**Background**

A maker of motor control centres needs a plug-in feeder unit: a withdrawable carrier with a three-pole circuit breaker that takes power from the cabinet's vertical bus and feeds one cable. Plant electricians fit and swap it alone. The breaker is to be designed and made with the unit, so that the maker controls its own spares. Volume is 2,000 units a year.

**Goals**

- Carry 100 A continuously at 600 V, 60 Hz, with terminals at most 50 K above the surrounding air.
- Interrupt 25 kA at 600 V.
- Trip on a lasting 135 A. The short-circuit trip is set by screwdriver, pole by pole, over at least 900 to 1,300 A.
- Switch from outside the shut door with at most 150 N.
- The door opens only at OFF, unless a tool defeats the lock. The handle cannot go to ON while the door is open.
- An 8 mm padlock holds OFF. With welded contacts the handle must neither reach OFF nor take the padlock.
- The load terminals can be tightened from straight in front with nothing taken off the unit.
- Plug in by hand with at most 200 N, earth first.
- Works cost: 450 US dollars.

**Constraints**

- Door 457 mm high, 381 mm wide, of 1.5 mm sheet. Its inner face is 169 mm in front of the plane where a unit's back stops. Its handle opening is 131 x 51 mm, and may sit 4 mm high or low.
- Phase bars 6.35 mm thick, 76.2 mm apart, edge on; the earth bar has the same thickness, with its edge in the same plane. The bars grow up to 1.5 mm upward as they warm.
- The shelf guides two 14 mm studs, 72 mm apart, on the unit's left, and has latch slots below and above.
- Load cables, 4 AWG to 300 kcmil, come from a wireway on the right.
- At least 25.4 mm through air between bare terminals of different phases (UL 845). The breaker goes to UL 489 type tests.
- Mass at most 13 kg.

## Design

Sizes are in millimetres. Heights in the breaker are taken from its back.

**1. What a fault asks of the unit**
25 kA has a first peak of about 2.1 times that, 52 kA. Two leads 17 apart then repel each other with 2 x 10⁻⁷ x 52,000² / 0.017 = 32 N a mm. This sizes the supports. Heat at 100 A sizes the copper: I allow 3.5 A/mm².

**2. The breaker lies across the pan**
Its case is 258 x 141. Standing upright above the bus contacts, whose channel ends at height 146, it would leave 406 - 146 - 258 = 2 for bending cables. Lying down, its load lugs face the wireway. The lug bores start 32 in front of the pan's back, so cables pass over the pan's 21 side flange.

**3. Jaws that follow the bus**
Rigid bars from jaws to breaker would tie the jaws down while the bus grows. Each jaw therefore floats 2 along the bus in a moulded pocket and is fed by a flexible 1 AWG lead. The jaws are 2 thick copper alloy; their most heavily loaded section, a 15 x 2 tab, carries 100/30 = 3.3 A/mm². The earth clip's grip stands 59.5 behind the front of the pan's back and the jaws' 53.6, so the earth bar is gripped 6 earlier.

**4. Leads shut in against the pan**
For the 32 N a mm, a glass-polyester cover on three studs gives each 11 thick lead its own 12 wide channel.

**5. Contacts that do not depend on the hand**
Contacts driven straight from the handle would part as slowly as the hand moves. Instead two springs, 93 N each at ON, go over centre and snap two pairs of links straight. These turn one 24 thick insulating crossbar that carries all three arms. The open contacts stand about 24 apart. In each pole ten notched steel plates split the arc, and a steel runner leads its root toward them. The contacts are silver-tin oxide, which resists welding.

**6. A trip without electronics**
Current transformers and a circuit board would add cost. Each pole's current runs up one leg of a U-shaped bimetal and down the other, each 12 x 2. At an estimated 0.3 milliohm that is 100² x 0.0003 = 3 W, enough to do without a separate heater. For short circuits, a magnet core round the load bar pulls an armature. In each pole a dial with a screwdriver slot sets its travel from 2.6 to 6.4, for an estimated 800 to 1,520 A.

**7. Lugs close together**
The poles are 44 apart and the lugs 24 wide, which leaves only 20 in a straight line. Moulded walls between them run out to the case's end, so the shortest way through air is 26. The bore of 18 takes a 300 kcmil conductor, about 16 thick. The lug is bolted from behind, so the bore's floor stays whole under the clamping screw.

**8. A sliding grip on a hinged tray**
A toggle long enough to stand 25 in front of the door would be 150 long. A 150 N push would bend its root, 21 x 9.8 and 59.5 from the pivot, with 150 x 90.5 / 336 = 40 MPa, high for phenolic. It would also offer no place for door lock or padlock. A handle on the door would have to find the toggle again each time a misaligned door shuts.
So a grip slides 48 on two 8 rods in a steel tray. A lever 105 long from its fulcrum pushes the toggle 70 from it: a ratio of 1.5. The toggle sees at most 150 x 1.5 = 225 N, at most 13 above that root, at the ON end, which is 9 MPa. The tray hinges on the breaker's own straps, so lever and toggle stay in line whatever the door does.

**9. One slide does all the locking**
- A steel hook on the grip lies over the door and frees it only in the last 5 before OFF. The contacts part by 2° of the toggle at the latest, and OFF is at 10.5°: about 8.5/27 x 48 = 15 before OFF, less 1 to 2 of play between lever and toggle. Two screws outside are the tool defeat.
- A catch in a notch of the tray bars ON while the door is open. The shut door lifts it to 22°, midway between free at 12° and its stop at 32°. At 25 reach, 10° is 4.4, which covers a door 4 high. For one 4 low the finger's inner corner, at 22 reach, gives just under 4, so the slider's window round the finger must be made 0.5 longer toward the grip.
- The padlock passes through 9 wide openings in grip and fixed lug.
- With welded contacts, toes on the handle yoke meet the middle arm's pin about 6° short of OFF once the arms' 3° of give is used up, which is about 10 at the grip, less the same play. The hook still holds the door and the padlock openings do not line up.

**10. Processes for 2,000 a year and the cost aim**
Dies for every sheet part would be spread over too few pieces, so most of these are laser cut and folded.

**Making**
- Pan, top rail, tray, bezel: DC01 sheet, laser and brake, welded, then painted. Bends need gaps where flanges meet.
- Straps, yoke, catch, hook: S355, where hand loads are concentrated.
- Arc plates, 60,000 a year: blanked.
- Breaker case, stab block, crossbar, trip housing: pressed glass polyester, with 0.6 to 1° of draft on most walls. The base has 16 brass inserts in blind seats, so no live screw passes through to the pan.
- Slider: acetal, injection moulded, running on the steel rods without oil.
- Links, knee pin, latch roller: C45, hardened. Cradle and latch: 16MnCr5, case hardened where they rub.
- Most pins: turned; hinge pins: cold headed. Contacts: pressed and sintered. Bars: blanked copper, silver plated.
- Bought: screws, clinch nuts, inserts, clip nuts, bushings, spring pins, ferrules, wave springs.

**Assembly**
1. Weld top rail, rod bracket and guide studs to the pan; paint; press in nuts and studs; fit bushings, channel and both latches.
2. Screw the line bars, with contacts, runners and lugs, into the breaker's base.
3. Build cradle, links and springs. Hold the loose yoke 7 nearer the knee, so that its anchor pin passes through slack springs. Close the frame with the cradle tripped, pin links and contact arms to the crossbar, each arm already joined by its braid to bimetal and load bar, and screw frame and load bars down.
4. Add arc chutes, barriers and trip unit; calibrate each pole; add dials and cover.
5. Screw breaker and straps to the pan. Fit stab base, jaws, leads, lead cover, stab cap and earth clip.
6. Build the operator tray and pin it to the straps.

**Check against the brief**
- Behind the door: met. 320 wide over the guide studs for the door's 381, 406 high with the top latch turned level for its 457; the bezel stays 1 behind the door. In the handle opening the padlock lug stands 4.4 above the lower edge, which leaves 0.4 when the opening sits 4 high.
- Mass: 11.5 kg, estimated; to be weighed.
- 50 K rise at 100 A: to be tested.
- 25 kA: to be tested; only the type test proves it.
- Trip at 135 A, and the 900 to 1,300 A range: to be tested.
- Grip force: estimated under 100 N; to be tested.
- Plug-in force: estimated 130 N with greased jaws; to be tested.
- Earth first: met, by 6.
- Bus growth: 2 upward from the lower stop covers the 1.5; that the leads let the jaws hang there is to be tried.
- Shelf: met, two 14 studs 72 apart and a latch at each end.
- Cable range: met by the bore; clamping to be tested.
- Spacing through air: met, 26 at the lugs and about 51 at the jaws, for the 25.4 asked.
- Load terminals: met; the tray swings down by 171°, and the straps leave the holes over the lug screws free.
- Door lock, handle lock, padlock, welded contacts: met by geometry with the tray shut, once the slider's window is lengthened for a door 4 low; to be tried on the first units. With the tray open the handle lock is missed, as nothing yet keeps the toggle from ON.
- Cost: not costed; parts and assembly time must be priced against the 450 US dollars before release. Laser-cut sheet and the trip without electronics serve it.

**Trade-offs I accept, but for the first two**
- The two withdrawal latches are not linked to the grip. Someone who defeats the door lock can pull the unit under load. Before release, the lower latch must be made to stay locked except at OFF, with a release by tool for use on a dead bus, as a unit with welded contacts never reaches OFF. Still to be worked out is the link to it from the grip, which stands about 300 higher, on a tray that swings away.
- With the tray hanging open, the bare toggle can be pushed to ON by hand, and the load terminals are then live under the electrician's tool. Before release, the toggle itself must be held at OFF while the tray is open. Still to be worked out is a stop that springs in as the tray opens, lets the toggle pass to OFF but not back, and is moved clear of toggle and lever as the tray shuts. The model still lacks both this hold and the lower latch's lock with its tool release.
- The grip must be pulled back to OFF before the tray is shut.
- The mechanism is live with the centre pole; the mouldings alone insulate it, which the dielectric test of UL 489 has yet to prove.

design.py (build123d, millimetres) builds the pieces and their assembly, and ends with product, the parts list, where each made piece names the folder of its shop programs. Its other words: bodies: what moves as one, the first standing still; joins: how the copies of a body hold; joints: a tree, each at 0 in the pose drawn; stops: copies that meet at the end of a range; loops: pins that close a linkage; followers: pushed along until they touch; springs: their two ends; order: each copy with the way it comes from, and how far; show: about six seconds of the product at work; along: threaded on before the wire is fixed; pushed: stays until it is moved on; part_of: the larger machine; yearly: how many are made in a year; spec: the ratings, loads, sizes and flows of such a product; tools: tool points with their payload; harnesses: wires and cables with their ends, holds and runs, cut to length. Part 1 of 5:

FILE: design.py
"""Plug-in feeder unit of a motor control centre: 600 V, three poles, 225 A frame with a 100 A trip.


A pair named _X, _Y or _Z runs from one end to the other; an outline's corner may have a radius as its third number."""
from math import acos, asin, atan2, cos, degrees, dist, radians, sin, tan

from build123d import *


CUT, KEEP = Mode.SUBTRACT, Mode.INTERSECT
XY, YZ, XZ = Plane.XY, Plane.YZ, Plane.XZ


def span(size, middle=0):
    return middle - size / 2, middle + size / 2


def turned(point, about, angle):
    """A point of a plane, turned about another."""
    x, y, a = point[0] - about[0], point[1] - about[1], radians(angle)
    return about[0] + x * cos(a) - y * sin(a), about[1] + x * sin(a) + y * cos(a)


def polar(start, length, angle):
    return turned((start[0] + length, start[1]), start, angle)


def heading(a, b):
    return degrees(atan2(b[1] - a[1], b[0] - a[0]))


# ---- Rating, fits and fasteners
AMPS = 100
DRAFT = 0.6  # degrees, unless a moulding has its own
PRESS, RUN = 0.03, 0.1  # interference and play of pins
M4, M5, M6 = (4, 0.7), (5, 0.8), (6, 1)  # diameter, pitch
CLEAR_M4, CLEAR_M5, CLEAR_M6 = 4.5, 5.5, 6.6
CLINCH_M5, CLINCH_M6 = 6.4, 8.7  # holes for clinch nuts
PILOT, CLEARANCE = 3.6, 4.5  # holes for 4.2 tapping and thread-cutting screws
INSERT_D, INSERT_L, INSERT_WAIST = 6.5, 8, (2, 0.5)  # moulded-in brass, M4; its groove's width and depth

# ---- Pan and top rail: x to the right, y toward the bus, z up; the inside of the back is y = 0
PAN_T, PAN_R = 1.5, 1.5  # sheet, inside radius
PAN_X, PAN_H = (-169, 148), 406
FLANGE = 21
FLOOR_DEPTH, FLOOR_LIP = 143, 15
TOP_DEPTH, TOP_LIP = 160, 16.5
GUSSET_H, GUSSET_L, LIP_RISE = 50, 39, 2
FLOOR_GAP, LIP_GAP, CORNER_GAP = 0.2, 0.5, 0.3  # between flanges that meet
WIRE_HOLES, WIRE_HOLE_D = [(x, 381) for x in (-109, 42.5)], 32
SPARE_COLUMN, SPARE_ROW, SPARE_HOLE_D = -158.5, 155, 4
SPARE_HOLES = [(SPARE_COLUMN, z) for z in (326, 216, 179.5, SPARE_ROW)] + [(x, SPARE_ROW) for x in (-64, -9.5, 85)]
KEY_SLOTS, KEY_SLOT_Z = (60, 106), 396.5
KEY_SLOT_W, KEY_SLOT_L = 4.5, 13
KNOCKOUT = (-129, 9.5)
KNOCKOUT_RING, KNOCKOUT_DEEP = (6.8, 7.2), 0.3

# ---- Bushings and guide studs
BUSHINGS, BUSHING_HOLE = [(-142, z) for z in (274, 92)], 42
BUSHING_D, BUSHING_BORE, BUSHING_RIM = 46, 38, 2.5
GUIDE_STUDS, GUIDE_Z, GUIDE_HOLE = (-14, -86), 8.5, 8
GUIDE_D, GUIDE_L = GUIDE_HOLE - RUN, 5.5
GUIDE_HEAD = (14, 3)  # diameter, height

# ---- Channel
CHANNEL_X, CHANNEL_Z = (-123.5, 143), (52.5, 146)
CHANNEL_DEPTH, CHANNEL_LIP = 38, 16
CHANNEL_EAR, CHANNEL_NOTCH = 2.5, 4
CHANNEL_SCREWS = [(x, z) for x in (-116, 125) for z in (CHANNEL_Z[0] + 9, CHANNEL_Z[1] - 9)]
CHANNEL_HOLES = [(x, z) for x in (-113, 101.5) for z in (77, 121)]  # for smaller breaker frames
CHANNEL_HOLE_D, CHANNEL_PILOT = 4, 3.3

# ---- Top latch
TOP_LATCH, TOP_LATCH_TILT = (-9.5, 398), 34
TOP_LATCH_W, TOP_LATCH_L = (-6.15, 10), (-26, 16.5)  # from its screw
TOP_LATCH_T = 2
TOP_LATCH_TAB, TOP_LATCH_TAB_OUT = (11.5, 8), 2.2  # length, height; beside the blade
TOP_LATCH_SLOT, TOP_LATCH_BORE = 22, 5.3
LATCH_GAP = 0.6  # fitted height of its spring washer, set by the jam nut

# ---- Latch rod
ROD_X, ROD_Y, ROD_Z = -158, (-156, -46), 8
ROD_D, ROD_BORE = 6.35, 6.6
ROD_GRIP, ROD_BEND = 32, 7
FLAG_Y, FLAG_T = -54.5, 2
FLAG_W, FLAG_REACH, FLAG_EYE, FLAG_HEEL = 8, 12, 12, 7.5
ROD_TURN = 90  # with the grip raised upright, the flag stands 4 deep in a slot of the shelf
ROD_HUB_D, ROD_HUB_L = 11.5, 22
ROD_HUB_NECK, ROD_HUB_BORE = 8.5, 6.4
WAVE_GAP = 0.9  # fitted height of the spring washers of rod and dials, about half their travel
BRACKET_Y, BRACKET_Z = FLAG_Y + WAVE_GAP, (3, 17)
BRACKET_L, BRACKET_W, BRACKET_R = 26, 15.5, 1.2
CROSS_PIN = (2, 10)  # diameter, length
ROD_PINS_Y = (FLAG_Y - FLAG_T - ROD_HUB_L / 2, BRACKET_Y + PAN_T + CROSS_PIN[0] / 2)
FLOOR_SLOT_END, FLOOR_SLOT_Y = -141, (-60, FLAG_Y + 0.3)  # a pull on the locked unit bears on its rear edge
FLOOR_SLOT_TOP = ROD_Z + FLAG_W / 2 + 0.05  # it runs on up the side lip, and stops the free flag

# ---- Stab block: X across, Y up, Z away from the pan's back; 25.4 over its surfaces from jaw to earth
BUS_T, STAB_PITCH = 6.35, 76.2  # the cabinet's vertical bars
STAB_X, STAB_Z = -10.5, 96
STABS = (-STAB_PITCH, 0, STAB_PITCH)
STAB_SCREWS = [(x, 0) for x in span(STAB_PITCH)]
STAB_WALL, STAB_DRAFT = 4, 1
PLINTH_L, PLINTH_Y, PLINTH_H = 202, (-29, 47), 13
STAB_BOSS_D, STAB_HOLE = 16, 6
POCKET_W, POCKET_L, POCKET_H = 25.2, 22, 20
HOOD_W, HOOD_H = 18, 13  # the tunnel over each lead's weld
SHROUD_D, SHROUD_BORE, SHROUD_SEAT = 18, 12, 7  # round the screw heads
SLEEVE_D, SLEEVE_L = 9.5, 4  # locates the cap in the base

# ---- Jaws and earth clip
JAW_T, JAW_W = 2, 24
JAW_L, JAW_TIP_L = 20, 14  # along the bus
JAW_SHOULDER, JAW_KNEE, JAW_GRIP, JAW_H = 8, 12, 39, 52  # heights
JAW_MOUTH, JAW_FLARE = 4.8, 3.5  # 53 N an arm behind a flare of 15 degrees; with contact grease the unit goes in with about 130 N
JAW_TAB_W, JAW_TAB_Y = 15, (-14.5, 32)  # 3.3 A a mm2
JAW_TAB_SLOT, JAW_FLOAT = JAW_T + 0.3, 1
EARTH_AT, EARTH_SCREW_PITCH = (120, STAB_Z), 36
EARTH_FOOT_W, EARTH_FOOT_L = 12, 52
EARTH_T, EARTH_W, EARTH_L = 2, 26, 20
EARTH_MOUTH, EARTH_GRIP = 2.5, 58  # about 25 N an arm; it meets its bar before the jaws do
EARTH_WASHER = (10, 5.3, 0.6)  # outside, bore, thickness

# ---- Line leads, from the lugs through the upper bushing; the lowest bows out wider to spare its insulation
LEAD_D = 11
LEAD_Y = PAN_T + PLINTH_H + JAW_T + 3.7  # level with their welds on the jaws
LEAD_LENGTHS = [(128, 133), (116, 196), (166, 229)]  # before and after the cover grips them
LEAD_WAYS = [
    [[-141, -33, 232], [-150, -19, 249], [-146, 0, 262], [-128, 19, 261]],
    [[-143, -29, 268], [-152, -8, 271], [-138, 17, 274]],
    [[-142, -33, 308], [-150, -19, 296], [-146, 0, 286], [-128, 19, 287]],
]

# ---- Lead cover: a channel for each lead takes the 32 N a mm with which they repel at 25 kA
DUCT_W, DUCT_PITCH, DUCT_WALL, DUCT_WEB = 12, 17, 5.5, 4
DUCT_H = LEAD_Y - PAN_T + DUCT_W / 2
DUCT_MOUTH, DUCT_END, DUCT_NOTCH = -116, 163, 13  # x beside the bushing, z over the stab block
DUCTS_Z, DUCTS_R = [BUSHINGS[0][1] + k * DUCT_PITCH for k in (-1, 0, 1)], (28, 90, 120)
DUCT_STUDS, DUCT_STUD_L, DUCT_EAR = [(-62, 215), (18, 215), (-75, 311)], 15, 18
DUCT_GRIPS, DUCT_RIB_D, DUCT_NIP = (60, 88, 88), 4, LEAD_D - 0.3  # at these angles of its bend two ribs nip each lead

# ---- Breaker case: X from line to load, Y up, Z from its back toward the hand
BREAKER_Z = 268
POLE = 44
POLES = (-POLE, 0, POLE)
CASE_L, CASE_W = 258, 141  # at the seam
SEAM, CEILING, FACE = 50, 92, 97
EDGE_R = 1
NOSE_X, NOSE_W = -113.5, 137.5  # the narrower line end
LUG_X, LUG_ACCESS_D = 113, 21
LUG_ROOM_X, LUG_ROOM_W, LUG_ROOM_H = 101, 29, 84
END_GROOVE_W, END_GROOVE_DEEP = 4.5, 12  # between the lugs
MOUNT_PITCH, MOUNT_SCREW_L = 214.5, 105
MOUNTS = [(x, y) for x in span(MOUNT_PITCH) for y in span(POLE)]
COVER_SCREW_PITCH = 214
COVER_SCREWS = [(x, y) for x in span(COVER_SCREW_PITCH) for y in span(129)]
COVER_SEAT, COVER_NOTCH = 89, 10.5

# ---- Face of the cover
RAISED_X, RAISED_W, RAISED_H = (-58, 44.5), 137, 99
GROOVE_X, GROOVE_H = (45, 51), 95.3
PANEL_X, PANEL_W, PANEL_DEEP = (55.5, 100), 129.5, 0.6
NAMEPLATE_X, NAMEPLATE_W = (-77, -58.5), 131  # its seat
RIM_X, RIM_W, RIM_H = (-53.5, 37), 62.5, 103  # round the toggle
RIM_T, RIM_R, RIM_FLOOR = 3.8, 5.5, 96
DISH_DRAFT, DISH_R, DISH_BLEND = 5, 3, 2
CROWN_R, CROWN_H, CROWN_BLEND = 70, 101.3, 15
SLOT_X, SLOT_W = (-31, 17.5), 24
LEGENDS_X, LEGEND_W, LEGEND_FLOOR = [(-48.5, -38.5), (22, 32)], 10, 94
RATING_X, RATING_W = (59, 67), 14.5
DIAL_X, DIAL_OFFSET, DIAL_D = 82, 4.7, 10.4
DIAL_SLOT, DIAL_SLOT_TURN = (1.4, 1.8), 50  # width, depth
DIALS = [(DIAL_X, -POLE - DIAL_OFFSET), (DIAL_X, DIAL_OFFSET), (DIAL_X, POLE + DIAL_OFFSET)]
TICKS, TICK_R = 9, 7.2
TICK, TICK_DEEP = (2, 0.6), 0.4

# ---- Inside of the case
LEDGE = 14  # the floor that carries bars and frame
ROOM_X, ROOMS_W, ROOM_R = 93, (38.4, 40.4, 38.4), 1.5
CHAMBER_W, CHUTE_RIB = 37.8, (-57.4, -54.3)
THROAT_L, THROAT_W = 12, 22
SILL_H, GATE_W = 22.5, 11  # each arm leaves its chamber over a sill and between two cheeks:
CHEEK_END, CHEEKS_W = -38, 15.8  # 30 through air and 45 over surfaces from line bar and fixed contact to the frame
WELL_X, WELL_W, WELL = (-37, 34), 30, 6  # under the carriers
BAFFLE_WELL = 5
FRAME_ROOM_X, FRAME_ROOM_W = (-50, -15), 42.6  # in the cover, 1.3 clear of the kicker's heads
REAR_POCKETS, REAR_POCKET_DEEP = [(-88, -56), (68, 88)], 5
RELIEF_X, RELIEF_H = 118.5, 3
LIP_X, LIP_W = (-90, 51), 42.4
LIP_H, LIP_PLAY = 4, 0.15
END_WALLS_X, END_WALLS_W = ROOM_X + 0.3, 120.8  # the base's walls round the lugs rise to the cover's roof
END_TONGUE_X, END_TONGUE = -94.3, (6, 3.4)  # length, width: the cover's walls between the arcs enter them
SPIGOT_D, SPIGOT_TOP, MOUNT_HOLE = 11, LUG_ROOM_H + 6, 7.6
COVER_SCREW, COVER_HOLE, COVER_PILOT_DEEP = (4.2, 50), 5.4, 13
SCREW_FLOOR = LEDGE - INSERT_L  # insulation under the live screws
RIB_T = 3
LUG_RIB_PITCH, LUG_RIB_H = 16, 40
ARMATURE_GUIDE_L, ARMATURE_GUIDE_H = 14, 35
BARRIER_X, BARRIER_TOP = 97.5, 86
BARRIER_T, BARRIER_W = 1.5, 26
BARRIER_GROOVE = (3.2, 27.8)  # at its mouth

# ---- Bars
BAR_T, BAR_W = 5, 20
BAR_END, BAR_TOP = 123, LEDGE + BAR_T
LINE_BAR_END, BAR_SCREW_X = -61.5, 97
BAR_SCREW_L, BAR_SINK, SUNK = 12, 9.6, 0.3  # countersunk heads lie so far below the face
BAR_SCREWS = [(x, y) for x in (-BAR_SCREW_X, BAR_SCREW_X) for y in POLES]
LOAD_HEAD_X, LOAD_HEAD_Y = (53.5, 66.5), (1.5, 15)  # under one foot of the bimetal; the braid terminal lies under the other
LOAD_NECK_X, LOAD_NECK_W = (72.5, 91.5), 12  # through the magnet core
LOAD_SCREW_X, LOAD_SCREW_Y, LOAD_SCREW_L = 58.5, 8.5, 14
LOAD_SCREWS = [(LOAD_SCREW_X, y) for pole in POLES for y in span(2 * LOAD_SCREW_Y, pole)]

# ---- Lugs
LUGS = [(x, y) for x in (-LUG_X, LUG_X) for y in POLES]
LUG_L, LUG_W, LUG_H = 22, 24, 43  # 25.4 through air and 50.8 over surfaces from lug to lug, 12.7 and 25.4 to pan and screws
LUG_BORE, LUG_BORE_H = 18, 22
LUG_SCREW, LUG_PITCH = (14, 30), 2  # its oval point has the bore's radius, and can reach the floor
LUG_BOLT_L, LUG_THREAD, LUG_BOLT_ROOM = 14, 9, 12.6
LUG_WASHER = (11.8, 6.1, 1.6)  # outside, bore, thickness
FERRULE_D, FERRULE_X = 10, (-121, -103)
FERRULE_H = BAR_TOP + LUG_BORE_H - (LUG_BORE - FERRULE_D) / 2
LUG_SCREW_TOPS = (FERRULE_H + FERRULE_D / 2 + LUG_SCREW[1], 74)  # line side down on the leads, load side backed off

# ---- Vent barriers: the arc's gas leaves at the line end by 190 mm2, over a roof on the lug and round a chimney on its screw
VENT_X, VENT_ROOF_W = (-101.8, -98.4), 28
VENT_ROOF = (BAR_TOP + LUG_H + 0.3, BAR_TOP + LUG_H + 2.8)
CHIMNEY_D, CHIMNEY_BORE, CHIMNEY_TOP = 19, 15.4, LUG_ROOM_H + 3
CHIMNEY_SEAT_DRAFT = 4.4  # the access hole narrows on to it
CHIMNEY_RIB_L = 27  # along the flow, under the cover's roof, which holds it down

# ---- Contacts, arms, braids and bimetals
TIP_X, TIP_T = -68, 3
FIXED_TIP, MOVING_TIP = (12, 12), (12, 8)
ARM_W, ARM_H = 8, 10
ARM_NOSE, ARM_TAIL = -52, 27  # from its pin
ARM_CRANK, ARM_R = (-30, -18), 8
WIPE = 3  # degrees that an arm gives once its contacts touch
BIMETAL_T, BIMETAL_W = 2, 29  # 0.3 milliohm; 135 A warm it by 60 to 85 K and bend it 1 to 1.3, and 600 A trip it in 5 s
BIMETAL_X, BIMETAL_TOP = 65.5, 65
BIMETAL_SLOT, BIMETAL_SLOT_R, BIMETAL_BRIDGE = 5, 2.4, 13
TERMINAL_X, TERMINAL_END, TERMINAL_W = (42, 51), 65, 13  # its tongue takes the braids
BRAID_D, BRAID_L = 7.3, 46  # two ropes of 16 mm2 a pole
BRAID_FROM, BRAID_TO = (ARM_TAIL, -2), (TERMINAL_X[1] - 0.5, BAR_TOP + 3.2)  # on the arm, in the case
BRAID_LEAN = 15  # away from the terminal, so that only the weld touches it
BRAID_WAY = [(29, 24)]

# ---- Arc chutes
RUNNER_X, RUNNER_T = (-88, TIP_X), 2
CHUTE_X, CHUTE_TOP = (-92.4, -58), 91.5
CHUTE_W, CHUTE_WALL = 32, 1.5
ARC_T, ARC_L = 1.5, 28  # behind the plates a flue leads up to the vent
ARC_COUNT, ARC_FIRST = 10, 27.5
ARC_PITCH, ARC_FAN = 5.5, 2.5  # from plate to plate, in mm and degrees
ARC_NOTCH = [(ARC_L / 2, 6.5), (-3.5, 6.5, 2), (-8, 0, 1)]  # half of it
ARC_TABS, ARC_TAB_L = span(16), 5
ARC_TAB_HEAD, ARC_SLOT = (7, 0.8), (5.6, 1.8)
ARC_PLATES = [((CHUTE_X[1] - 0.2 - ARC_L / 2, ARC_FIRST + k * ARC_PITCH), -k * ARC_FAN) for k in range(ARC_COUNT)]

# ---- Crossbar; the mechanism's points are (X, Z) of the case
CROSSBAR_AT, OPENING = (20, 20), 18
CROSSBAR_D = 24  # at a peak of 52 kA an outer arm, blown open, twists it with 11 MPa and bends it with 33
CROSSBAR_CORES, CROSSBAR_CORE_D, CROSSBAR_CORE_END = [(0, y) for pitch in (33, 58) for y in span(pitch)], 4, -3  # so that it cures through
CARRIER_L, CARRIER_W, CARRIER_Z = 55, 21.6, (-11, 13)
CARRIER_FLARE, CARRIER_ROOT_W, TROUGH_W = (-34, -26), 27, 17  # the braid lies in the trough
CROSSBAR_L = 2 * POLE + CARRIER_ROOT_W
CARRIER_LEDGE, CARRIER_HEEL = 1.35, -1  # floors of the arm's slot, before and behind its pin
LINK_ROOMS = [((-51, -27), -6), ((-51, -23.5), 5)]  # in X, and their floors
BAFFLE_D, BAFFLE_T, BAFFLES_Y = 28, 7, span(58)
ARM_SPRING_X, ARM_SPRING_SEAT = -21, -8.5
ARM_SHUT = (-23, 27)
ARM_AT = turned(ARM_SHUT, CROSSBAR_AT, -OPENING)

# ---- Shafts and pins of the mechanism; pivots and latch faces have MoS2 grease
SHAFT_D, SHAFT_COLLAR, SHAFT_RELIEF = 6, 7.5, 0.6
KNEE_D, KNEE_L = 5, 26
PIN_D = 4
ARM_PIN_L, YOKE_PIN_L, KNEE_STOP_L = 33, 35, 8
ARM_CLIP, ARM_CLIP_GROOVE, ARM_CLIP_Y = (7, 3.2, 0.6), 0.65, 11.3  # outside, groove, thickness
HOOK_GROOVE = (3.4, 2)  # diameter, width: both hooks of each main spring lie in one
POST_AT, POST_L, POST_NECK = (29, 42), 12, (2.8, 1.4)  # the return spring hangs in its neck: diameter, width

# ---- Cradle and trip latch
CRADLE_AT, CRADLE_NOSE, CRADLE_T = (-32, 72), (44.5, 61), 3
CRADLE_RESET, CRADLE_TRIP = -3.4, 19
CRADLE_BACK = [(-47, 67, 1), (-47, 75, 3), (-32, 79, 6), (-16, 73.5, 2), (-12.5, 77.3, 3), (-4.5, 77.3, 4.5), (-4.5, 65.2, 3)]  # from its tail over both pivots
CRADLE_RAMP, CRADLE_SEAT_X = [(2.7, 59, 2.2), (15.9, 70.9, 1), (24, 58, 3)], 38
CRADLE_BELLY = [(12, 51, 6), (-8, 52, 6), (-23, 58.5, 4), (-31, 67, 3)]
LATCH_AT, LATCH_R, LATCH_Y = (49.5, 42), 30.7, 3.3  # it stands beside the cradle
LATCH_TOP, LATCH_STOP = polar(LATCH_AT, LATCH_R, 90), polar(LATCH_AT, 11.5, 90)
LATCH_BACK, LATCH_FRONT = [(5.5, 0), (5.5, 15, 3), (0, 20, 3)], [(-8.2, LATCH_R), (-8.2, 26.5, 2), (-10.2, 23, 3), (-9.2, 8, 4), (-5.5, 0)]  # from its pivot
LATCH_RESET, LATCH_SWING, LATCH_SLOT_PLAY = -2, 14.5, 0.3  # the ends of its slot on a frame spacer
ROLLER = (8, 3.5, 3.4)  # outside, bore, width: the cradle's 80 N throw the latch open against a friction of up to 0.54
ROLLER_AT, ROLLER_SHANK, ROLLER_HEAD = (43.5, CRADLE_NOSE[1] + ROLLER[0] / 2), 2.5, (5.5, 1)


# ---- Toggle links and their kicker
def knee_under(link_pin):
    """Where the links meet while the contacts are open."""
    reach = dist(link_pin, ARM_AT)
    return polar(link_pin, UPPER_LINK, heading(link_pin, ARM_AT) + degrees(acos((UPPER_LINK**2 + reach**2 - LOWER_LINK**2) / (2 * UPPER_LINK * reach))))


UPPER_LINK, LOWER_LINK = 28, 20.2
LINK_T, LINK_W = 2, 9
UPPER_LINK_Y, LOWER_LINK_Y, MAIN_SPRING_Y = 1.8, 4.2, 9.25  # the coils pass links and yoke by 0.65
LINK_AT, KNEE_STOP = (-9, 73), (-18.4, 62.2)  # the knee stops 1.5 short of dead centre
LINK_TRIPPED = turned(LINK_AT, CRADLE_AT, CRADLE_TRIP)
KNEE = knee_under(LINK_AT)
HORN_L, HORN_ANGLE, HORN_W, HORN_ROOT = 11.5, -86, 5.5, 4
HORN_TRIPPED = polar(LINK_TRIPPED, HORN_L, heading(LINK_TRIPPED, knee_under(LINK_TRIPPED)) + HORN_ANGLE)
KICKER_X, KICKER_TIP, KICKER_H, KICKER_T = (-39.5, -30.5), -19.3, HORN_TRIPPED[1] + HORN_W / 2 + 0.03, 3
KICKER_TAB, KICKER_TAB_HEAD = 6, (7.5, 0.6)

# ---- Frame plates
FRAME_T, FRAME_Y = 2, 17
FRAME_FEET, FRAME_FOOT_L = (-48, 41.3), 11
FRAME_TOE, FRAME_SCREW_Y, FRAME_SCREW_L = 8.4, 12.2, 8
FRAME_ROOT, FRAME_NOTCH_H, FRAME_NOTCH_R = 19, 33, 12
FRAME_FRONT, FRAME_INSTEP = -46, (24, 32)  # its front edge stands back from the arc chamber
FRAME_END, FRAME_DIP, FRAME_CREST = (54.5, 58.5), (5, 54), (-28, 86)
CRADLE_STOP = turned((CRADLE_AT[0] - 12, CRADLE_BACK[0][1] - SHAFT_D / 2 - 0.05), CRADLE_AT, CRADLE_TRIP)  # under the cradle's tail
ARM_STOP = turned((ARM_AT[0] - 16, ARM_AT[1] + (ARM_H + SHAFT_D) / 2 + 0.02), ARM_AT, WIPE - OPENING)  # the middle arm opens against it
ARM_POST, ARM_POST_W = turned((ARM_AT[0] - 13, ARM_AT[1] + ARM_H / 2 + 0.05), ARM_AT, WIPE - OPENING), 9  # in the cover, for the outer arms

# ---- Handle yoke
HANDLE_AT = (-8, 44)
HANDLE_ON, HANDLE_OFF, HANDLE_RESET = -16.5, 10.5, 13.6  # the contacts snap shut at -8 and open at -1, with friction 3 later
YOKE_T, YOKE_R, YOKE_Y = 2, 2, 14.7
YOKE_EYE, YOKE_W, YOKE_H = 14, 18, 50.5
HANDLE_WELDED = 3.5  # with the contacts welded shut, the yoke's toes meet the middle arm's pin here, short of OFF
TOE_ANGLE = heading(HANDLE_AT, ARM_SHUT) + degrees(asin(PIN_D / 2 / dist(HANDLE_AT, ARM_SHUT))) + HANDLE_WELDED
TOE_R, TOE_SPREAD = (9, 25.5), 14
ANCHOR_R, RESET_R, RESET_ANGLE = 43.7, 33, 27
ANCHOR = polar(HANDLE_AT, ANCHOR_R, 90 - HANDLE_OFF)
RESET_PIN = polar(HANDLE_AT, RESET_R, 90 - HANDLE_OFF - RESET_ANGLE)

# ---- Toggle
TOGGLE_T, TOGGLE_W, TOGGLE_R = 9, 21, 81
TOGGLE_PANEL, TOGGLE_PANEL_DEEP = (4.5, 16), 0.4  # sunk in its tip
SHIELD_R, SHIELD_W, SHIELD_ANGLE = (51.5, 54.5), 30, 47.5
SHIELD_ROOM = (2 * SHIELD_R[1] + 0.8, 2 * FRAME_Y + 1)  # in the cover
SADDLE_L, SADDLE_W, SADDLE_H = 23, 24, YOKE_H - 3
TOGGLE_SCREW_L = 8

# ---- Trip housing and lid
TRIP_X, TRIP_W, TRIP_PLAY = (55, 92.8), 125, 0.2
DECK, TRIP_TOP = 55, 80
TRIP_WALL, LID_T = 4.6, 3
BIMETAL_WINDOW_X, BIMETAL_WINDOW_W = (BIMETAL_X - 4, BIMETAL_X + BIMETAL_T + 1.3), BIMETAL_W + 3
DECK_LAP_X, DECK_LAP = (56, 70), (2, 6)  # thickness and depth of the ribs that straddle the base's walls between the bimetals
LID_SCREW, LID_BOSS, LID_HOLE = (4.2, 45), 10, 5.1  # through lid and housing into the base
LID_SCREWS = [(76, y) for y in span(POLE)]
LID_TOP, LID_LAP = TRIP_TOP + LID_T, (2, 3)  # thickness and height of the ribs that lap the cover's walls
LID_CAP_D, LID_CAP_BORE, LID_CAP_DEEP = 13, 9, 3.6  # in these walls, over the screw heads
RATING_PLAY = 0.3
TRIP_STOP_D, TRIP_STOP_H = 4, 65.8
BAR_SPRING_AT = (72.5, 52.5)
LATCH_NOTCH_X, LATCH_NOTCH_W = (TRIP_X[0] - 1, 59), 5
SPRING_PEG_D, SPRING_PEG_L = 3.2, 2.5

# ---- Trip bar
TRIP_BAR_AT, TRIP_SWING = (62, 72), 20  # it trips at 4.6; the rest lets a bimetal bend freely after a short circuit
TRIP_BAR_D, TRIP_BAR_L = 8, 120
TRIP_BITE, TOOTH_LEDGE, TOOTH_TOP = 1, 3, 4  # the latch's 15 N point at the bar's axis: about 5 N at a bimetal trip it
TOOTH_ROOT, TOOTH_HUB = (3, 2), (7.2, 9, 6.3)  # length and depth; length, width and height
PADDLE_L, PADDLE_W, PADDLE_T = 15, 8, 3  # 1.2 clear of a plunger spring that leans toward it
FINGER_X, FINGER_W, FINGER_L = (-3, 2.2), 8.8, 13
NUT_TRAP_X, NUT_TRAP_W, NUT_TRAP_L = 0.5, 5.7, 8  # keeps the inner nut from turning
ADJUSTER, ADJUSTER_HOLE, ADJUSTER_NUT = (3, 10), 3.2, (3, 5.5, 1.5)
ADJUSTER_AT, ADJUSTER_GAP = (-3.5, 63), 0.2  # set under 135 A and locked, both from the unit's open side, before the cover goes on

# ---- Magnets and their dials: they pull in at about 800 A on the lowest setting, 1520 A on the highest
CORE_L, CORE_W = 18, 24
CORE_T, CORE_R, CORE_TOP = 3, 3, 25
CORE_RIVET_D, CORE_PLAY = 2.5, 0.3  # it hangs on the load bar, clear of its pocket
MAGNET_GAP = 2.6  # 0.65 idle, 1.05 to trip, 0.9 to spare
ARMATURE_T, ARMATURE_W = 2, 28
ARMATURE_SCREW, ARMATURE_HOLE = (2.2, 9.5), 2.4
PLUNGER_PILOT, PLUNGER_SINK = 1.8, 3.2
ARMATURE_STOP_H = CORE_TOP + 0.1  # a residual gap, so that the armature lets go
ARMATURE_H = ARMATURE_STOP_H + MAGNET_GAP
PLUNGER_D, PLUNGER_TIP = 5, 3
COLLAR_D, COLLAR_H, PLUNGER_SEAT = 14, (74, 75.7), DECK - 2
CAM_D, CAM_H = 15, 85
CAM_RISE, CAM_RUNOUT, DIAL_TURN = 3.8, 25, 270
DIAL_STEM, DIAL_LUG_R, DIAL_LUG_H = 5, 10, 89.2
DIAL_STOP_R, DIAL_STOP_D = 9.3, 3.2

# ---- Straps, line side first
STRAP_T, STRAP_R = 2.5, 2
STRAP_STEP, STRAP_TOP, STRAP_TAB_H = 90, 109.5, 113
STRAP_HIP, STRAP_SHOULDER, STRAP_NECK = -56.5, 58, 72.5
STRAP_EAR, STRAP_EARS_X = 19.5, (-115, 117)
STRAP_SPINES = [(-88, -99.5), (91, 102)]
STRAP_HEADS = [(-88, -105.5), (99.5, 117)]
STRAP_KNUCKLES = [(-108, -88), (98, 116.5)]

# ---- Hinge pins and clip nuts
HINGE_Y, HINGE_H = -74.5, 110
HINGE_D, HINGE_PIN_L, HINGE_HEAD = 5, 47, (9.5, 2.8)
CLIPS_X, CLIP_Y = (-98, 106), 101
CLIP_T, CLIP_W, CLIP_L = 0.6, 12.5, 16.5
CLIP_HOLE, CLIP_THREAD = 7, (-2.6, -7.6)

# ---- Tray: X to the right, Y away from the hinge, Z toward its outside
TRAY_OPEN = 171
TRAY_T, TRAY_R = 2, 1
TRAY_X, TRAY_Y, TRAY_FLOOR = (-119, 125.5), (41, 164), 27  # inside faces
TRAY_STRIP, TRAY_EDGE, KNUCKLE_W = 2.6, 6, 9.5  # the flange toward the hinge
TRAY_BRIM = (3, 9)  # of the end walls, of the far wall
TRAY_TAB_W, TRAY_TAB_Z, TRAY_TAB_END = 14.5, 5.6, 181
CLOSING_Y, CLOSING_L, SCREW_TRAVEL = CLIP_Y - HINGE_Y, 13, 6
GUIDE_RODS_Y, GUIDE_ROD_Z = (101.5, 157.5), 14
GUIDE_ROD_D, GUIDE_ROD_OUT, GUIDE_ROD_EDGE = 8, 5, 0.6

# ---- Slider
SLIDE_ON, SLIDE_TRIPPED, SLIDE_RESET = -48, -27, 6
SKIRT_X, SKIRT_Y, SKIRT_Z = (-67, 103.5), (71, 160), (24, 26.7)
SKIRT_R = 5
SLIDER_X, SLIDER_Y, SLIDER_FACE = (-63, 99.5), (104, 155), 9.5
SLIDER_RIB, RIB_ROOT, POCKET_R = 2.2, 0.6, 1
SLIDER_BAR, SLIDER_BAR_R = (109, 124), 4.5
SHOE_L, LONG_SHOE_L, SHOE_DEPTH = 25.5, 47, 13
SHOE_WALL, SHOE_PLAY = 2.8, 0.4
BOSS_W, RIVET_ACCESS = 8, 10

# ---- Drive plate and the slider's spring
PLATE_X, PLATE_LEG, PLATE_T = (-22, 59.5), (35, 139), 3
PLATE_SCREWS, PLATE_SINK = [(x, 117.5) for x in (-15, 52)], 9.2
SPRING_X, SPRING_Y, SPRING_Z = (-121.9, 40), 134.5, 8
HOOK_HOLES, HOOK_PITCH = (4, 3), 6.6  # in the tray, in the drive plate

# ---- Cam lever and its pins
LEVER_AT, FULCRUM = (10, 110.5), (-6, 6.8)
LEVER_TURN = heading(LEVER_AT, FULCRUM) - 90
LEVER_T, LEVER_JOGGLE = 2, 4.2
LEVER_BEND, JOGGLE_L = 9.6, 2.4
LEVER_SIDE = [(15, -13, 1.5), (27.5, 7), (27.5, 12.2), (47.5, 44.5, 1.5), (7, 115, 0.8)]  # parallel across the joggle
LEVER_WINDOW, LEVER_SLOT_END = [(12, 19, 1), (5.6, 34.5, 3), (12.5, 51, 1)], 93
LEVER_PIN_D, LEVER_PIN_NECK, LEVER_PIN_HEAD = 9.5, 2.7, (12.7, 2)
LEVER_BORE = LEVER_PIN_D + 0.2
RIVET_D, RIVET_HOLE = 5.9, 6
FULCRUM_TAB = (25, -3)  # width, end

# ---- Catch
CATCH_AT, CATCH_REST = (42, 147), 16  # its arm leans so many degrees toward the far wall
CATCH_FREE, CATCH_LIFT, CATCH_SWING = 12, 22, 32  # out of its notch; under the shut door, whose edge may lie 4 higher or lower; on its stop
CATCH_STEPS = [(5, -9), (0, -0.3)]  # lift and slider at each step of the notch: the first takes it wherever the door can open, the second holds OFF
CATCH_HUB, CATCH_FLANGE, CATCH_HUB_Z = 10, 14, 5.5
CATCH_PIN, CATCH_PIN_HEAD = (3, 6), (7.6, 2)
CATCH_Z, CATCH_T, CATCH_W, CATCH_R = 18.5, 3, 7, 3
CATCH_REACH, CATCH_SEAT = 25, 9
CATCH_RAMP, CATCH_TIP_Y = (60, 85), (-13.5, -11.5)  # 30 degrees to the door's way
CATCH_POST, CATCH_POST_CORE = 6.4, (3.6, 16)
CATCH_WINDOW_X, CATCH_WINDOW_Y = (13.5, 37), (136.5, 158)  # in the skirt
CATCH_SPRING_X, CATCH_PEG = 27.5, 13.5  # the peg's distance from the pivot

# ---- Bezel, grip, padlock lug and door hook, outside the tray
DOOR_Z, DOOR_EDGE = (57.5, 59), -72  # the cabinet's door clears the top latch by 1.6; its opening runs to X 59, and from Y 97 to 148
BEZEL_X, BEZEL_Y, BEZEL_T = (-77, 63), (84, 164), 1.5  # inside faces
BEZEL_FLOOR, BEZEL_TOP = TRAY_FLOOR + TRAY_T + BEZEL_T, DOOR_Z[0] - 1
GRIP_X, GRIP_Y, GRIP_DRAFT = (-22, 51), (105, 136), 2
GRIP_Z = (BEZEL_FLOOR + 0.3, DOOR_Z[1] + 1.5, 88)  # foot, deck, top of the fin
GRIP_FIN_X, GRIP_FIN_Y = (8, 20), (106.5, 126)
GRIP_WEB_X, GRIP_WEB_Y = (15, 41), (107, 114)
GRIP_CORES, GRIP_CORE_Y = [((-17, 5), 49), ((9, 46), 54.5)], (109, 123.5)  # in X, and how high
NECK_X, NECK_Y = (-15, 44), (124, 135)
GRIP_SCREWS, GRIP_SCREW_L = [(x, sum(NECK_Y) / 2) for x in (-8, 17)], 10
PADLOCK, PADLOCK_D, PADLOCK_TOP = (31, 72), 9, 82
PADLOCK_LUG_W, PADLOCK_LUG_FOOT, PADLOCK_LUG_T = 24, 17, 3
PADLOCK_SLOT = 3  # with the door shut the slider rests 2 short of OFF, its lever against the toggle
DOOR_HOOK_Y, DOOR_HOOK_W, DOOR_HOOK_T = sum(GRIP_Y) / 2, 18, 3
DOOR_HOOK_X = (DOOR_EDGE + 5, 6)  # it frees the door in the last 5 before OFF; the contacts part 14 or more before OFF
DOOR_HOOK_SCREWS = [(x, DOOR_HOOK_Y) for x in (-14, 0)]

# ---- Coil springs: outside diameter, wire, active coils, free length; and their fitted lengths
SLIDER_SPRING = (10, 0.8, 62.25, 108)  # wound open; 4.6 N toward ON, a quarter of what holds the toggle at OFF
MAIN_SPRING = (9.6, 1.7, 13, 38.5)  # wound just open, 37.9 if shut; 93 N each at ON, 20 N tripped
RETURN_SPRING = (7, 0.8, 19, 28)  # wound just open, 27.6 if shut; its 15 N take a tripped toggle to the middle
ARM_SPRING = (8, 1.2, 4, 13.2)  # 23 N at the contact
PLUNGER_SPRING = (6.5, 0.5, 18, 47.5)  # 4.3 N; the plunger guides it
BAR_SPRING = (4.5, 0.4, 10, 20.5)
CATCH_SPRING = (7, 0.6, 12, 29)  # 2.7 to 6 N
SLIDER_SPRING_L = SPRING_X[1] - SPRING_X[0]
MAIN_HOOK = (HOOK_GROOVE[0] + MAIN_SPRING[1]) / 2
MAIN_SPRING_L = dist(KNEE, ANCHOR) + 2 * MAIN_HOOK
RETURN_HOOKS = [(d + RETURN_SPRING[1]) / 2 for d in (PIN_D, POST_NECK[0])]
RETURN_SPRING_L = dist(RESET_PIN, POST_AT) + sum(RETURN_HOOKS)
ARM_SPRING_L = 11.4
PLUNGER_SPRING_L = COLLAR_H[0] - PLUNGER_SEAT
BAR_SPRING_L = TRIP_BAR_AT[1] - PADDLE_T / 2 - BAR_SPRING_AT[1]
CATCH_SPRING_L = CATCH_AT[1] + (CATCH_AT[0] - CATCH_SPRING_X - CATCH_SPRING[0] / 2) * tan(radians(CATCH_REST)) - CATCH_W / 2 / cos(radians(CATCH_REST)) - SLIDER_BAR[1]

# ---- The latch's torsion spring
TORSION_WIRE, TORSION_PITCH, TORSION_PRELOAD = 0.9, 1.3, 75  # degrees, for 35 N mm
TORSION_R, TORSION_BEND = (SHAFT_D + TORSION_WIRE) / 2, 1.8
TORSION_LEGS, TORSION_HOLE = (11.5, 4.8), 1  # to the spacer, to the latch
TORSION_START = degrees(asin(2 * TORSION_R / dist(LATCH_AT, LATCH_STOP)))
TORSION_WOUND = 11.5 * 360 + TORSION_START
TORSION_Y = (-16, -16 + TORSION_PITCH * TORSION_WOUND / 360)


# ---------------------------------------------------------------- Features
def level(plane, at):
    """The plane, moved to a coordinate of the axis that it is square to."""
    return plane.offset(at * sum(plane.z_dir))


def pull(sketch, plane, ends, mode, taper=0):
    way = plane.z_dir * sum(plane.z_dir) * (1 if ends[1] > ends[0] else -1)
    faces = [f if f.normal_at().dot(way) > 0 else -f for f in sketch.faces()]
    extrude(faces, abs(ends[1] - ends[0]), dir=way, taper=taper, mode=mode)


def plate(corners, ends, plane=XY, mode=Mode.ADD, taper=0):
    """Extrudes an outline; a corner's third number is its radius."""
    if sum(a[0] * b[1] - a[1] * b[0] for a, b in zip(corners, corners[1:] + corners[:1])) < 0:
        corners = corners[::-1]
    with BuildSketch(level(plane, ends[0])) as sketch:
        with BuildLine():
            Polyline([c[:2] for c in corners], close=True)
        make_face()
        for c in corners:
            if len(c) > 2 and c[2]:
                fillet(sketch.vertices().sort_by_distance((*c[:2], 0))[0], c[2])
    pull(sketch.sketch, plane, ends, mode, taper)


def block(xs, ys, ends, mode=Mode.ADD, taper=0, r=0, plane=XY):
    plate([(xs[0], ys[0], r), (xs[1], ys[0], r), (xs[1], ys[1], r), (xs[0], ys[1], r)], ends, plane, mode, taper)


def rounds(centres, d, ends, plane=XY, mode=Mode.ADD, taper=0):
    with BuildSketch(level(plane, ends[0])) as sketch:
        with Locations(*centres):
            Circle(d / 2)
    pull(sketch.sketch, plane, ends, mode, taper)


def holes(centres, d, ends, plane=XY, taper=0):
    rounds(centres, d, ends, plane, CUT, taper)


def hexagon(across, ends, mode=Mode.ADD, taper=0, centre=(0, 0)):
    plate([polar(centre, across / 2 / cos(radians(30)), 60 * k) for k in range(6)], ends, XY, mode, taper)


def pads(centres, length, width, ends, mode=Mode.ADD, r=0):
    """A pattern of drafted blocks of one size."""
    with BuildSketch(XY.offset(ends[0])) as sketch:
        with Locations(*centres):
            Rectangle(length, width)
        if r:
            fillet(sketch.vertices(), r)
    pull(sketch.sketch, XY, ends, mode, DRAFT)


def pockets(centres, length, width, ends, r=0):
    pads(centres, length, width, ends, CUT, r)


def obround(a, b, width, ends, plane=XY, mode=Mode.ADD, taper=0):
    with BuildSketch(level(plane, ends[0])) as sketch:
        with Locations(((a[0] + b[0]) / 2, (a[1] + b[1]) / 2)):
            SlotCenterToCenter(dist(a, b), width, rotation=heading(a, b))
    pull(sketch.sketch, plane, ends, mode, taper)


def beside(line, distance):
    """The corners of a line that runs so far to the left of another, each with the angle that it turns by."""
    ways = [heading(a, b) for a, b in zip(line, line[1:])]
    bends = [(after - before + 180) % 360 - 180 for before, after in zip(ways[:1] + ways, ways + ways[-1:])]
    return [(polar(point, distance / cos(radians(bend / 2)), before + bend / 2 + 90), bend) for point, before, bend in zip(line, ways[:1] + ways, bends)]


def fold(middle, t, r, ends, plane, mode=Mode.ADD, taper=0):
    """Sheet of thickness t along a middle line, bent with the inside radius r."""
    left, right = ([(*point, 0 if abs(bend) < 0.01 else r if bend * side > 0 else r + t) for point, bend in beside(middle, side)] for side in span(t))
    plate(left + right[::-1], ends, plane, mode, taper)


def lathe(profile):
    """Revolves (radius, z) corners about Z."""
    with BuildSketch(XZ) as sketch:
        with BuildLine():
            Polyline(profile, close=True)
        make_face()
    revolve(sketch.sketch, Axis.Z)


def curl(centre, bore, t, open_quarter, ends):
    """Three quarters of a hinge knuckle along X; open_quarter gives the signs of the missing one."""
    with BuildSketch(level(YZ, ends[0])) as sketch:
        with Locations(centre):
            Circle(bore / 2 + t)
            Circle(bore / 2, mode=CUT)
            Rectangle(bore + t, bore + t, align=tuple(Align.MIN if s > 0 else Align.MAX for s in open_quarter), mode=CUT)
    pull(sketch.sketch, YZ, ends, Mode.ADD)


def bearing_notch(centre, d, top, ends):
    """A drafted notch with a round floor, open toward +Z."""
    x, z = centre
    lean = (top - z) * tan(radians(DRAFT))
    holes([centre], d, ends, XZ)
    plate([(x - d / 2, z), (x + d / 2, z), (x + d / 2 + lean, top), (x - d / 2 - lean, top)], ends, XZ, CUT)


def insert(bored=True):
    """A knurled brass bush, from Z = 0 down; its waist anchors it in the moulding."""
    r, (low, high) = INSERT_D / 2, span(INSERT_WAIST[0], -INSERT_L / 2)
    waist, bore = r - INSERT_WAIST[1], bored * M4[0] / 2
    with BuildPart() as bush:
        lathe([(bore, 0), (r, 0), (r, high), (waist, high), (waist, low), (r, low), (r, -INSERT_L), (bore, -INSERT_L)])
    return bush.part


def insert_rooms(centres, top):
    add([Pos(*centre, top) * insert(bored=False) for centre in centres], mode=CUT)


def at_height(piece, z):
    """The edges that lie at one height."""
    return piece.edges().filter_by(lambda edge: all(abs((edge @ k).Z - z) < 1e-4 for k in (0, 0.5, 1)))


def both_sides(half):
    """An outline from its right half."""
    return half + [(-c[0], *c[1:]) for c in half[::-1]]


def about(origin, corners):
    return [(c[0] - origin[0], c[1] - origin[1], *c[2:]) for c in corners]


AXIS = [(0, 0)]


# ---------------------------------------------------------------- Pan
def lipped_shelf(xs, depth, lip, z, up):
    """Floor or top: a sheet with a front lip, and side lips that rise into gussets at the back."""
    mid, edge = z + up * PAN_T / 2, PAN_T + PAN_R + CORNER_GAP
    root, brim, rear, front = z + up * edge, z + up * lip, PAN_T - edge, PAN_T + LIP_GAP - depth
    left, right = xs[0] + PAN_T / 2, xs[1] - PAN_T / 2
    fold([(left, root), (left, mid), (right, mid), (right, root)], PAN_T, PAN_R, (edge - depth, rear), XZ)
    for x in (left, right):
        plate([(rear, root), (rear, z + up * GUSSET_H), (-GUSSET_L, brim + up * LIP_RISE), (front, brim), (front, root)], span(PAN_T, x), YZ)
    fold([(rear, mid), (PAN_T / 2 - depth, mid), (PAN_T / 2 - depth, root)], PAN_T, PAN_R, (xs[0] + edge, xs[1] - edge), YZ)
    block(xs, (-depth, PAN_T - depth), (root, brim))


FLOOR_X = (PAN_X[0] + PAN_T + FLOOR_GAP, PAN_X[1] - PAN_T - FLOOR_GAP)
EARTH_SCREWS = [(EARTH_AT[0], z) for z in span(EARTH_SCREW_PITCH, EARTH_AT[1])]
BACK_NUTS = [(STAB_X + x, STAB_Z + y) for x, y in STAB_SCREWS] + EARTH_SCREWS

def make_pan():
    mid, edge, through = PAN_T / 2, PAN_T + PAN_R + CORNER_GAP, (0, PAN_T)
    with BuildPart() as pan:
        fold([(PAN_X[0] + mid, -FLANGE), (PAN_X[0] + mid, mid), (PAN_X[1] - mid, mid), (PAN_X[1] - mid, -FLANGE)], PAN_T, PAN_R, (edge, PAN_H), XY)
        fold([(mid, edge), (mid, mid), (-edge, mid)], PAN_T, PAN_R, (FLOOR_X[0] + edge, FLOOR_X[1] - edge), YZ)
        lipped_shelf(FLOOR_X, FLOOR_DEPTH, FLOOR_LIP, 0, 1)
        holes(WIRE_HOLES, WIRE_HOLE_D, through, XZ)
        holes(BUSHINGS, BUSHING_HOLE, through, XZ)
        holes(SPARE_HOLES, SPARE_HOLE_D, through, XZ)
        holes([(x, BREAKER_Z + y) for x, y in MOUNTS], CLINCH_M6, through, XZ)
        holes(BACK_NUTS, CLINCH_M5, through, XZ)
        holes(DUCT_STUDS, M5[0], through, XZ)
        holes(CHANNEL_SCREWS, CLEARANCE, through, XZ)
        holes([(y, GUIDE_Z) for y in GUIDE_STUDS], GUIDE_HOLE, (PAN_X[0], FLOOR_X[0] + PAN_T), YZ)
        holes([(ROD_X, ROD_Z)], ROD_BORE, (-FLOOR_DEPTH, PAN_T - FLOOR_DEPTH), XZ)
        front, rear = FLOOR_SLOT_Y
        plate([(PAN_X[0], front), (FLOOR_SLOT_END, front, 2.8), (FLOOR_SLOT_END, rear, 2.8), (PAN_X[0], rear)], (0, FLOOR_SLOT_TOP), mode=CUT)
        holes([KNOCKOUT], KNOCKOUT_RING[1], (-FLOOR_DEPTH, KNOCKOUT_DEEP - FLOOR_DEPTH), XZ)  # the knockout is a scored ring
        rounds([KNOCKOUT], KNOCKOUT_RING[0], (-FLOOR_DEPTH, KNOCKOUT_DEEP - FLOOR_DEPTH), XZ)
    return pan.part


def make_top_rail():
    lip, slot_x = (-TOP_DEPTH, PAN_T - TOP_DEPTH), TOP_LATCH[0] + TOP_LATCH_W[0] - 0.05
    low, high = span(KEY_SLOT_W, KEY_SLOT_Z - PAN_H)
    with BuildPart() as rail:
        lipped_shelf((PAN_X[0] + PAN_T, PAN_X[1] - PAN_T), TOP_DEPTH, TOP_LIP, 0, -1)
        for x in KEY_SLOTS:
            plate([(x, -TOP_LIP), (x + KEY_SLOT_W, -TOP_LIP), (x + KEY_SLOT_W, low), (x + KEY_SLOT_L, low, 2.2), (x + KEY_SLOT_L, high, 2.2), (x, high, 2.5)], lip, XZ, CUT)
        holes([(TOP_LATCH[0], TOP_LATCH[1] - PAN_H)], TOP_LATCH_BORE, lip, XZ)
        knee, rear = (lip[1] + PAN_R, -PAN_T - PAN_R), lip[1] + TOP_LATCH_T + 2 * LATCH_GAP
        plate([knee, (lip[0], 0), (rear, 0), (rear, knee[1])], (slot_x, TOP_LATCH[0] + TOP_LATCH_SLOT), YZ, CUT)
    return rail.part


def make_channel():
    low, high, mid = CHANNEL_Z[0] + PAN_T / 2, CHANNEL_Z[1] - PAN_T / 2, -PAN_T / 2
    front = -CHANNEL_DEPTH - mid
    with BuildPart() as channel:
        fold([(mid, CHANNEL_Z[0] + CHANNEL_LIP), (mid, low), (front, low), (front, high), (mid, high), (mid, CHANNEL_Z[1] - CHANNEL_LIP)], PAN_T, PAN_R, CHANNEL_X, YZ)
        block((CHANNEL_X[0], CHANNEL_X[0] + CHANNEL_EAR), (-CHANNEL_DEPTH, CHANNEL_NOTCH - CHANNEL_DEPTH), CHANNEL_Z, CUT)
        holes(CHANNEL_SCREWS, CHANNEL_PILOT, (0, -PAN_T), XZ)
        holes(CHANNEL_HOLES, CHANNEL_HOLE_D, span(PAN_T, front), XZ)
    return channel.part


def duct_line(k, beyond=0):
    """The (x, z) corners of a lead's way over the pan's back."""
    x, z = STAB_X + STABS[k], DUCTS_Z[k]
    return [(DUCT_MOUTH - beyond, z), (x, z), (x, DUCT_END - beyond)]


def duct_bend(k, angle, aside=0):
    """A place in the bend of that way, which runs from 90 degrees to 0."""
    r = DUCTS_R[k]
    return polar((STAB_X + STABS[k] - r, DUCTS_Z[k] - r), r + aside, angle)


def from_behind(points):
    """Points (x, z) of the pan's back, for a piece whose Z points at the bus."""
    return [(x, -z) for x, z in points]


def make_lead_cover():
    """Shuts each lead in against the pan's back, from the bushing to the stab block."""
    ways, studs, web, top = [from_behind(duct_line(k, DUCT_WALL)) for k in range(3)], from_behind(DUCT_STUDS), (0, DUCT_WEB), DUCT_H + DUCT_WEB
    (a, b, c), _, (d, e, f) = ways
    with BuildPart() as cover:
        plate([a, (*b, DUCTS_R[0]), c, f, (*e, DUCTS_R[2]), d], web)
        obround(studs[-1], (studs[-1][0], d[1] - DUCT_WALL), DUCT_EAR, web, taper=DRAFT)
        for width, height, mode in ((DUCT_W + 2 * DUCT_WALL, top, Mode.ADD), (DUCT_W, DUCT_H, CUT)):
            for corners, r in zip(ways, DUCTS_R):
                with BuildLine() as path:
                    FilletPolyline(corners, radius=r)
                with BuildSketch(YZ.offset(corners[0][0])):
                    with Locations((corners[0][1], 0)):
                        Trapezoid(width, height, 90 - DRAFT, align=(Align.CENTER, Align.MIN))
                sweep(path=path.wire(), mode=mode)
        block((DUCT_MOUTH, PAN_X[1]), (-PAN_H, -DUCT_END), (0, top), KEEP, DRAFT)
        rounds(from_behind([duct_bend(k, angle, aside) for k, angle in enumerate(DUCT_GRIPS) for aside in span(DUCT_NIP + DUCT_RIB_D)]), DUCT_RIB_D, (DUCT_H, DUCT_H - LEAD_D), taper=DRAFT)
        pockets(from_behind([(x, BREAKER_Z + y) for x, y in MOUNTS[:2]]), DUCT_NOTCH, DUCT_NOTCH, (0, DUCT_WEB + 1))  # over the breaker's nuts
        holes(studs, STAB_HOLE, web, taper=DRAFT)
    return cover.part


def headed_pin(d, length, head):
    r, h = head[0] / 2, head[1]
    with BuildPart() as pin:
        lathe([(0, -length), (d / 2 - 0.5, -length), (d / 2, 0.5 - length), (d / 2, 0), (r, 0), (r, h - 0.8), (r - 0.8, h), (0, h)])
    return pin.part


def make_guide_stud():
    return headed_pin(GUIDE_D, GUIDE_L, GUIDE_HEAD)


def make_bushing():
    bore, neck, rim = BUSHING_BORE / 2, BUSHING_HOLE / 2 - 0.1, BUSHING_D / 2
    with BuildPart() as bushing:
        lathe([(bore, BUSHING_RIM), (rim, BUSHING_RIM), (rim, 0), (neck, 0), (neck, -PAN_T - 0.1), (neck + 0.6, -PAN_T - 0.1), (neck - 0.6, -5), (bore + 0.4, -5), (bore, -1)])
        fillet(bushing.edges().group_by(Axis.Z)[-1], 1.5)
    return bushing.part


def make_top_latch():
    """X across, Y along the blade, Z toward the hand."""
    (left, right), (low, high), (tab_l, tab_h) = TOP_LATCH_W, TOP_LATCH_L, TOP_LATCH_TAB
    mid, tab_x = -TOP_LATCH_T / 2, right + TOP_LATCH_TAB_OUT
    with BuildPart() as latch:
        plate([(left, low, 1.5), (right, low), (right, high, 1.5), (left, high, 1.5)], (-TOP_LATCH_T, 0))
        fold([(0, mid), (tab_x, mid), (tab_x, tab_h)], TOP_LATCH_T, 1, (low, low + tab_l), XZ)
        holes(AXIS, M5[0], (-TOP_LATCH_T, 0))
    return latch.part


def make_latch_rod():
    with BuildPart() as rod:
        with BuildLine():
            FilletPolyline((0, ROD_Y[1]), (0, ROD_Y[0]), (ROD_GRIP, ROD_Y[0]), radius=ROD_BEND)
        with BuildSketch(level(XZ, ROD_Y[1])):
            Circle(ROD_D / 2)
        sweep()
        holes([(0, y) for y in ROD_PINS_Y], CROSS_PIN[0], span(2 * ROD_D))
    return rod.part


def make_rod_hub():
    with BuildPart() as hub:
        rounds(AXIS, ROD_HUB_D, (0, ROD_HUB_L))
        rounds(AXIS, ROD_HUB_NECK - 0.1, (-FLAG_T, 0))
        holes(AXIS, ROD_HUB_BORE, (-FLAG_T, ROD_HUB_L))
        holes([(0, ROD_HUB_L / 2)], CROSS_PIN[0], span(2 * ROD_HUB_D), XZ)
    return hub.part


def make_latch_flag():
    """Free, it lies level in the side lip's slot; locked, its heel stands against the bracket."""
    half, heel = FLAG_W / 2, ROD_X - FLOOR_X[0] - 2 * PAN_T - 0.05
    with BuildPart() as flag:
        plate([(-FLAG_REACH, -half, 1), (0, -half), (FLAG_HEEL, 0, 1), (FLAG_HEEL, heel, 1), (0, heel), (0, half), (-FLAG_REACH, half, 1)], (0, FLAG_T))
        rounds(AXIS, FLAG_EYE, (0, FLAG_T))
        holes(AXIS, ROD_HUB_NECK, (0, FLAG_T))
    return flag.part
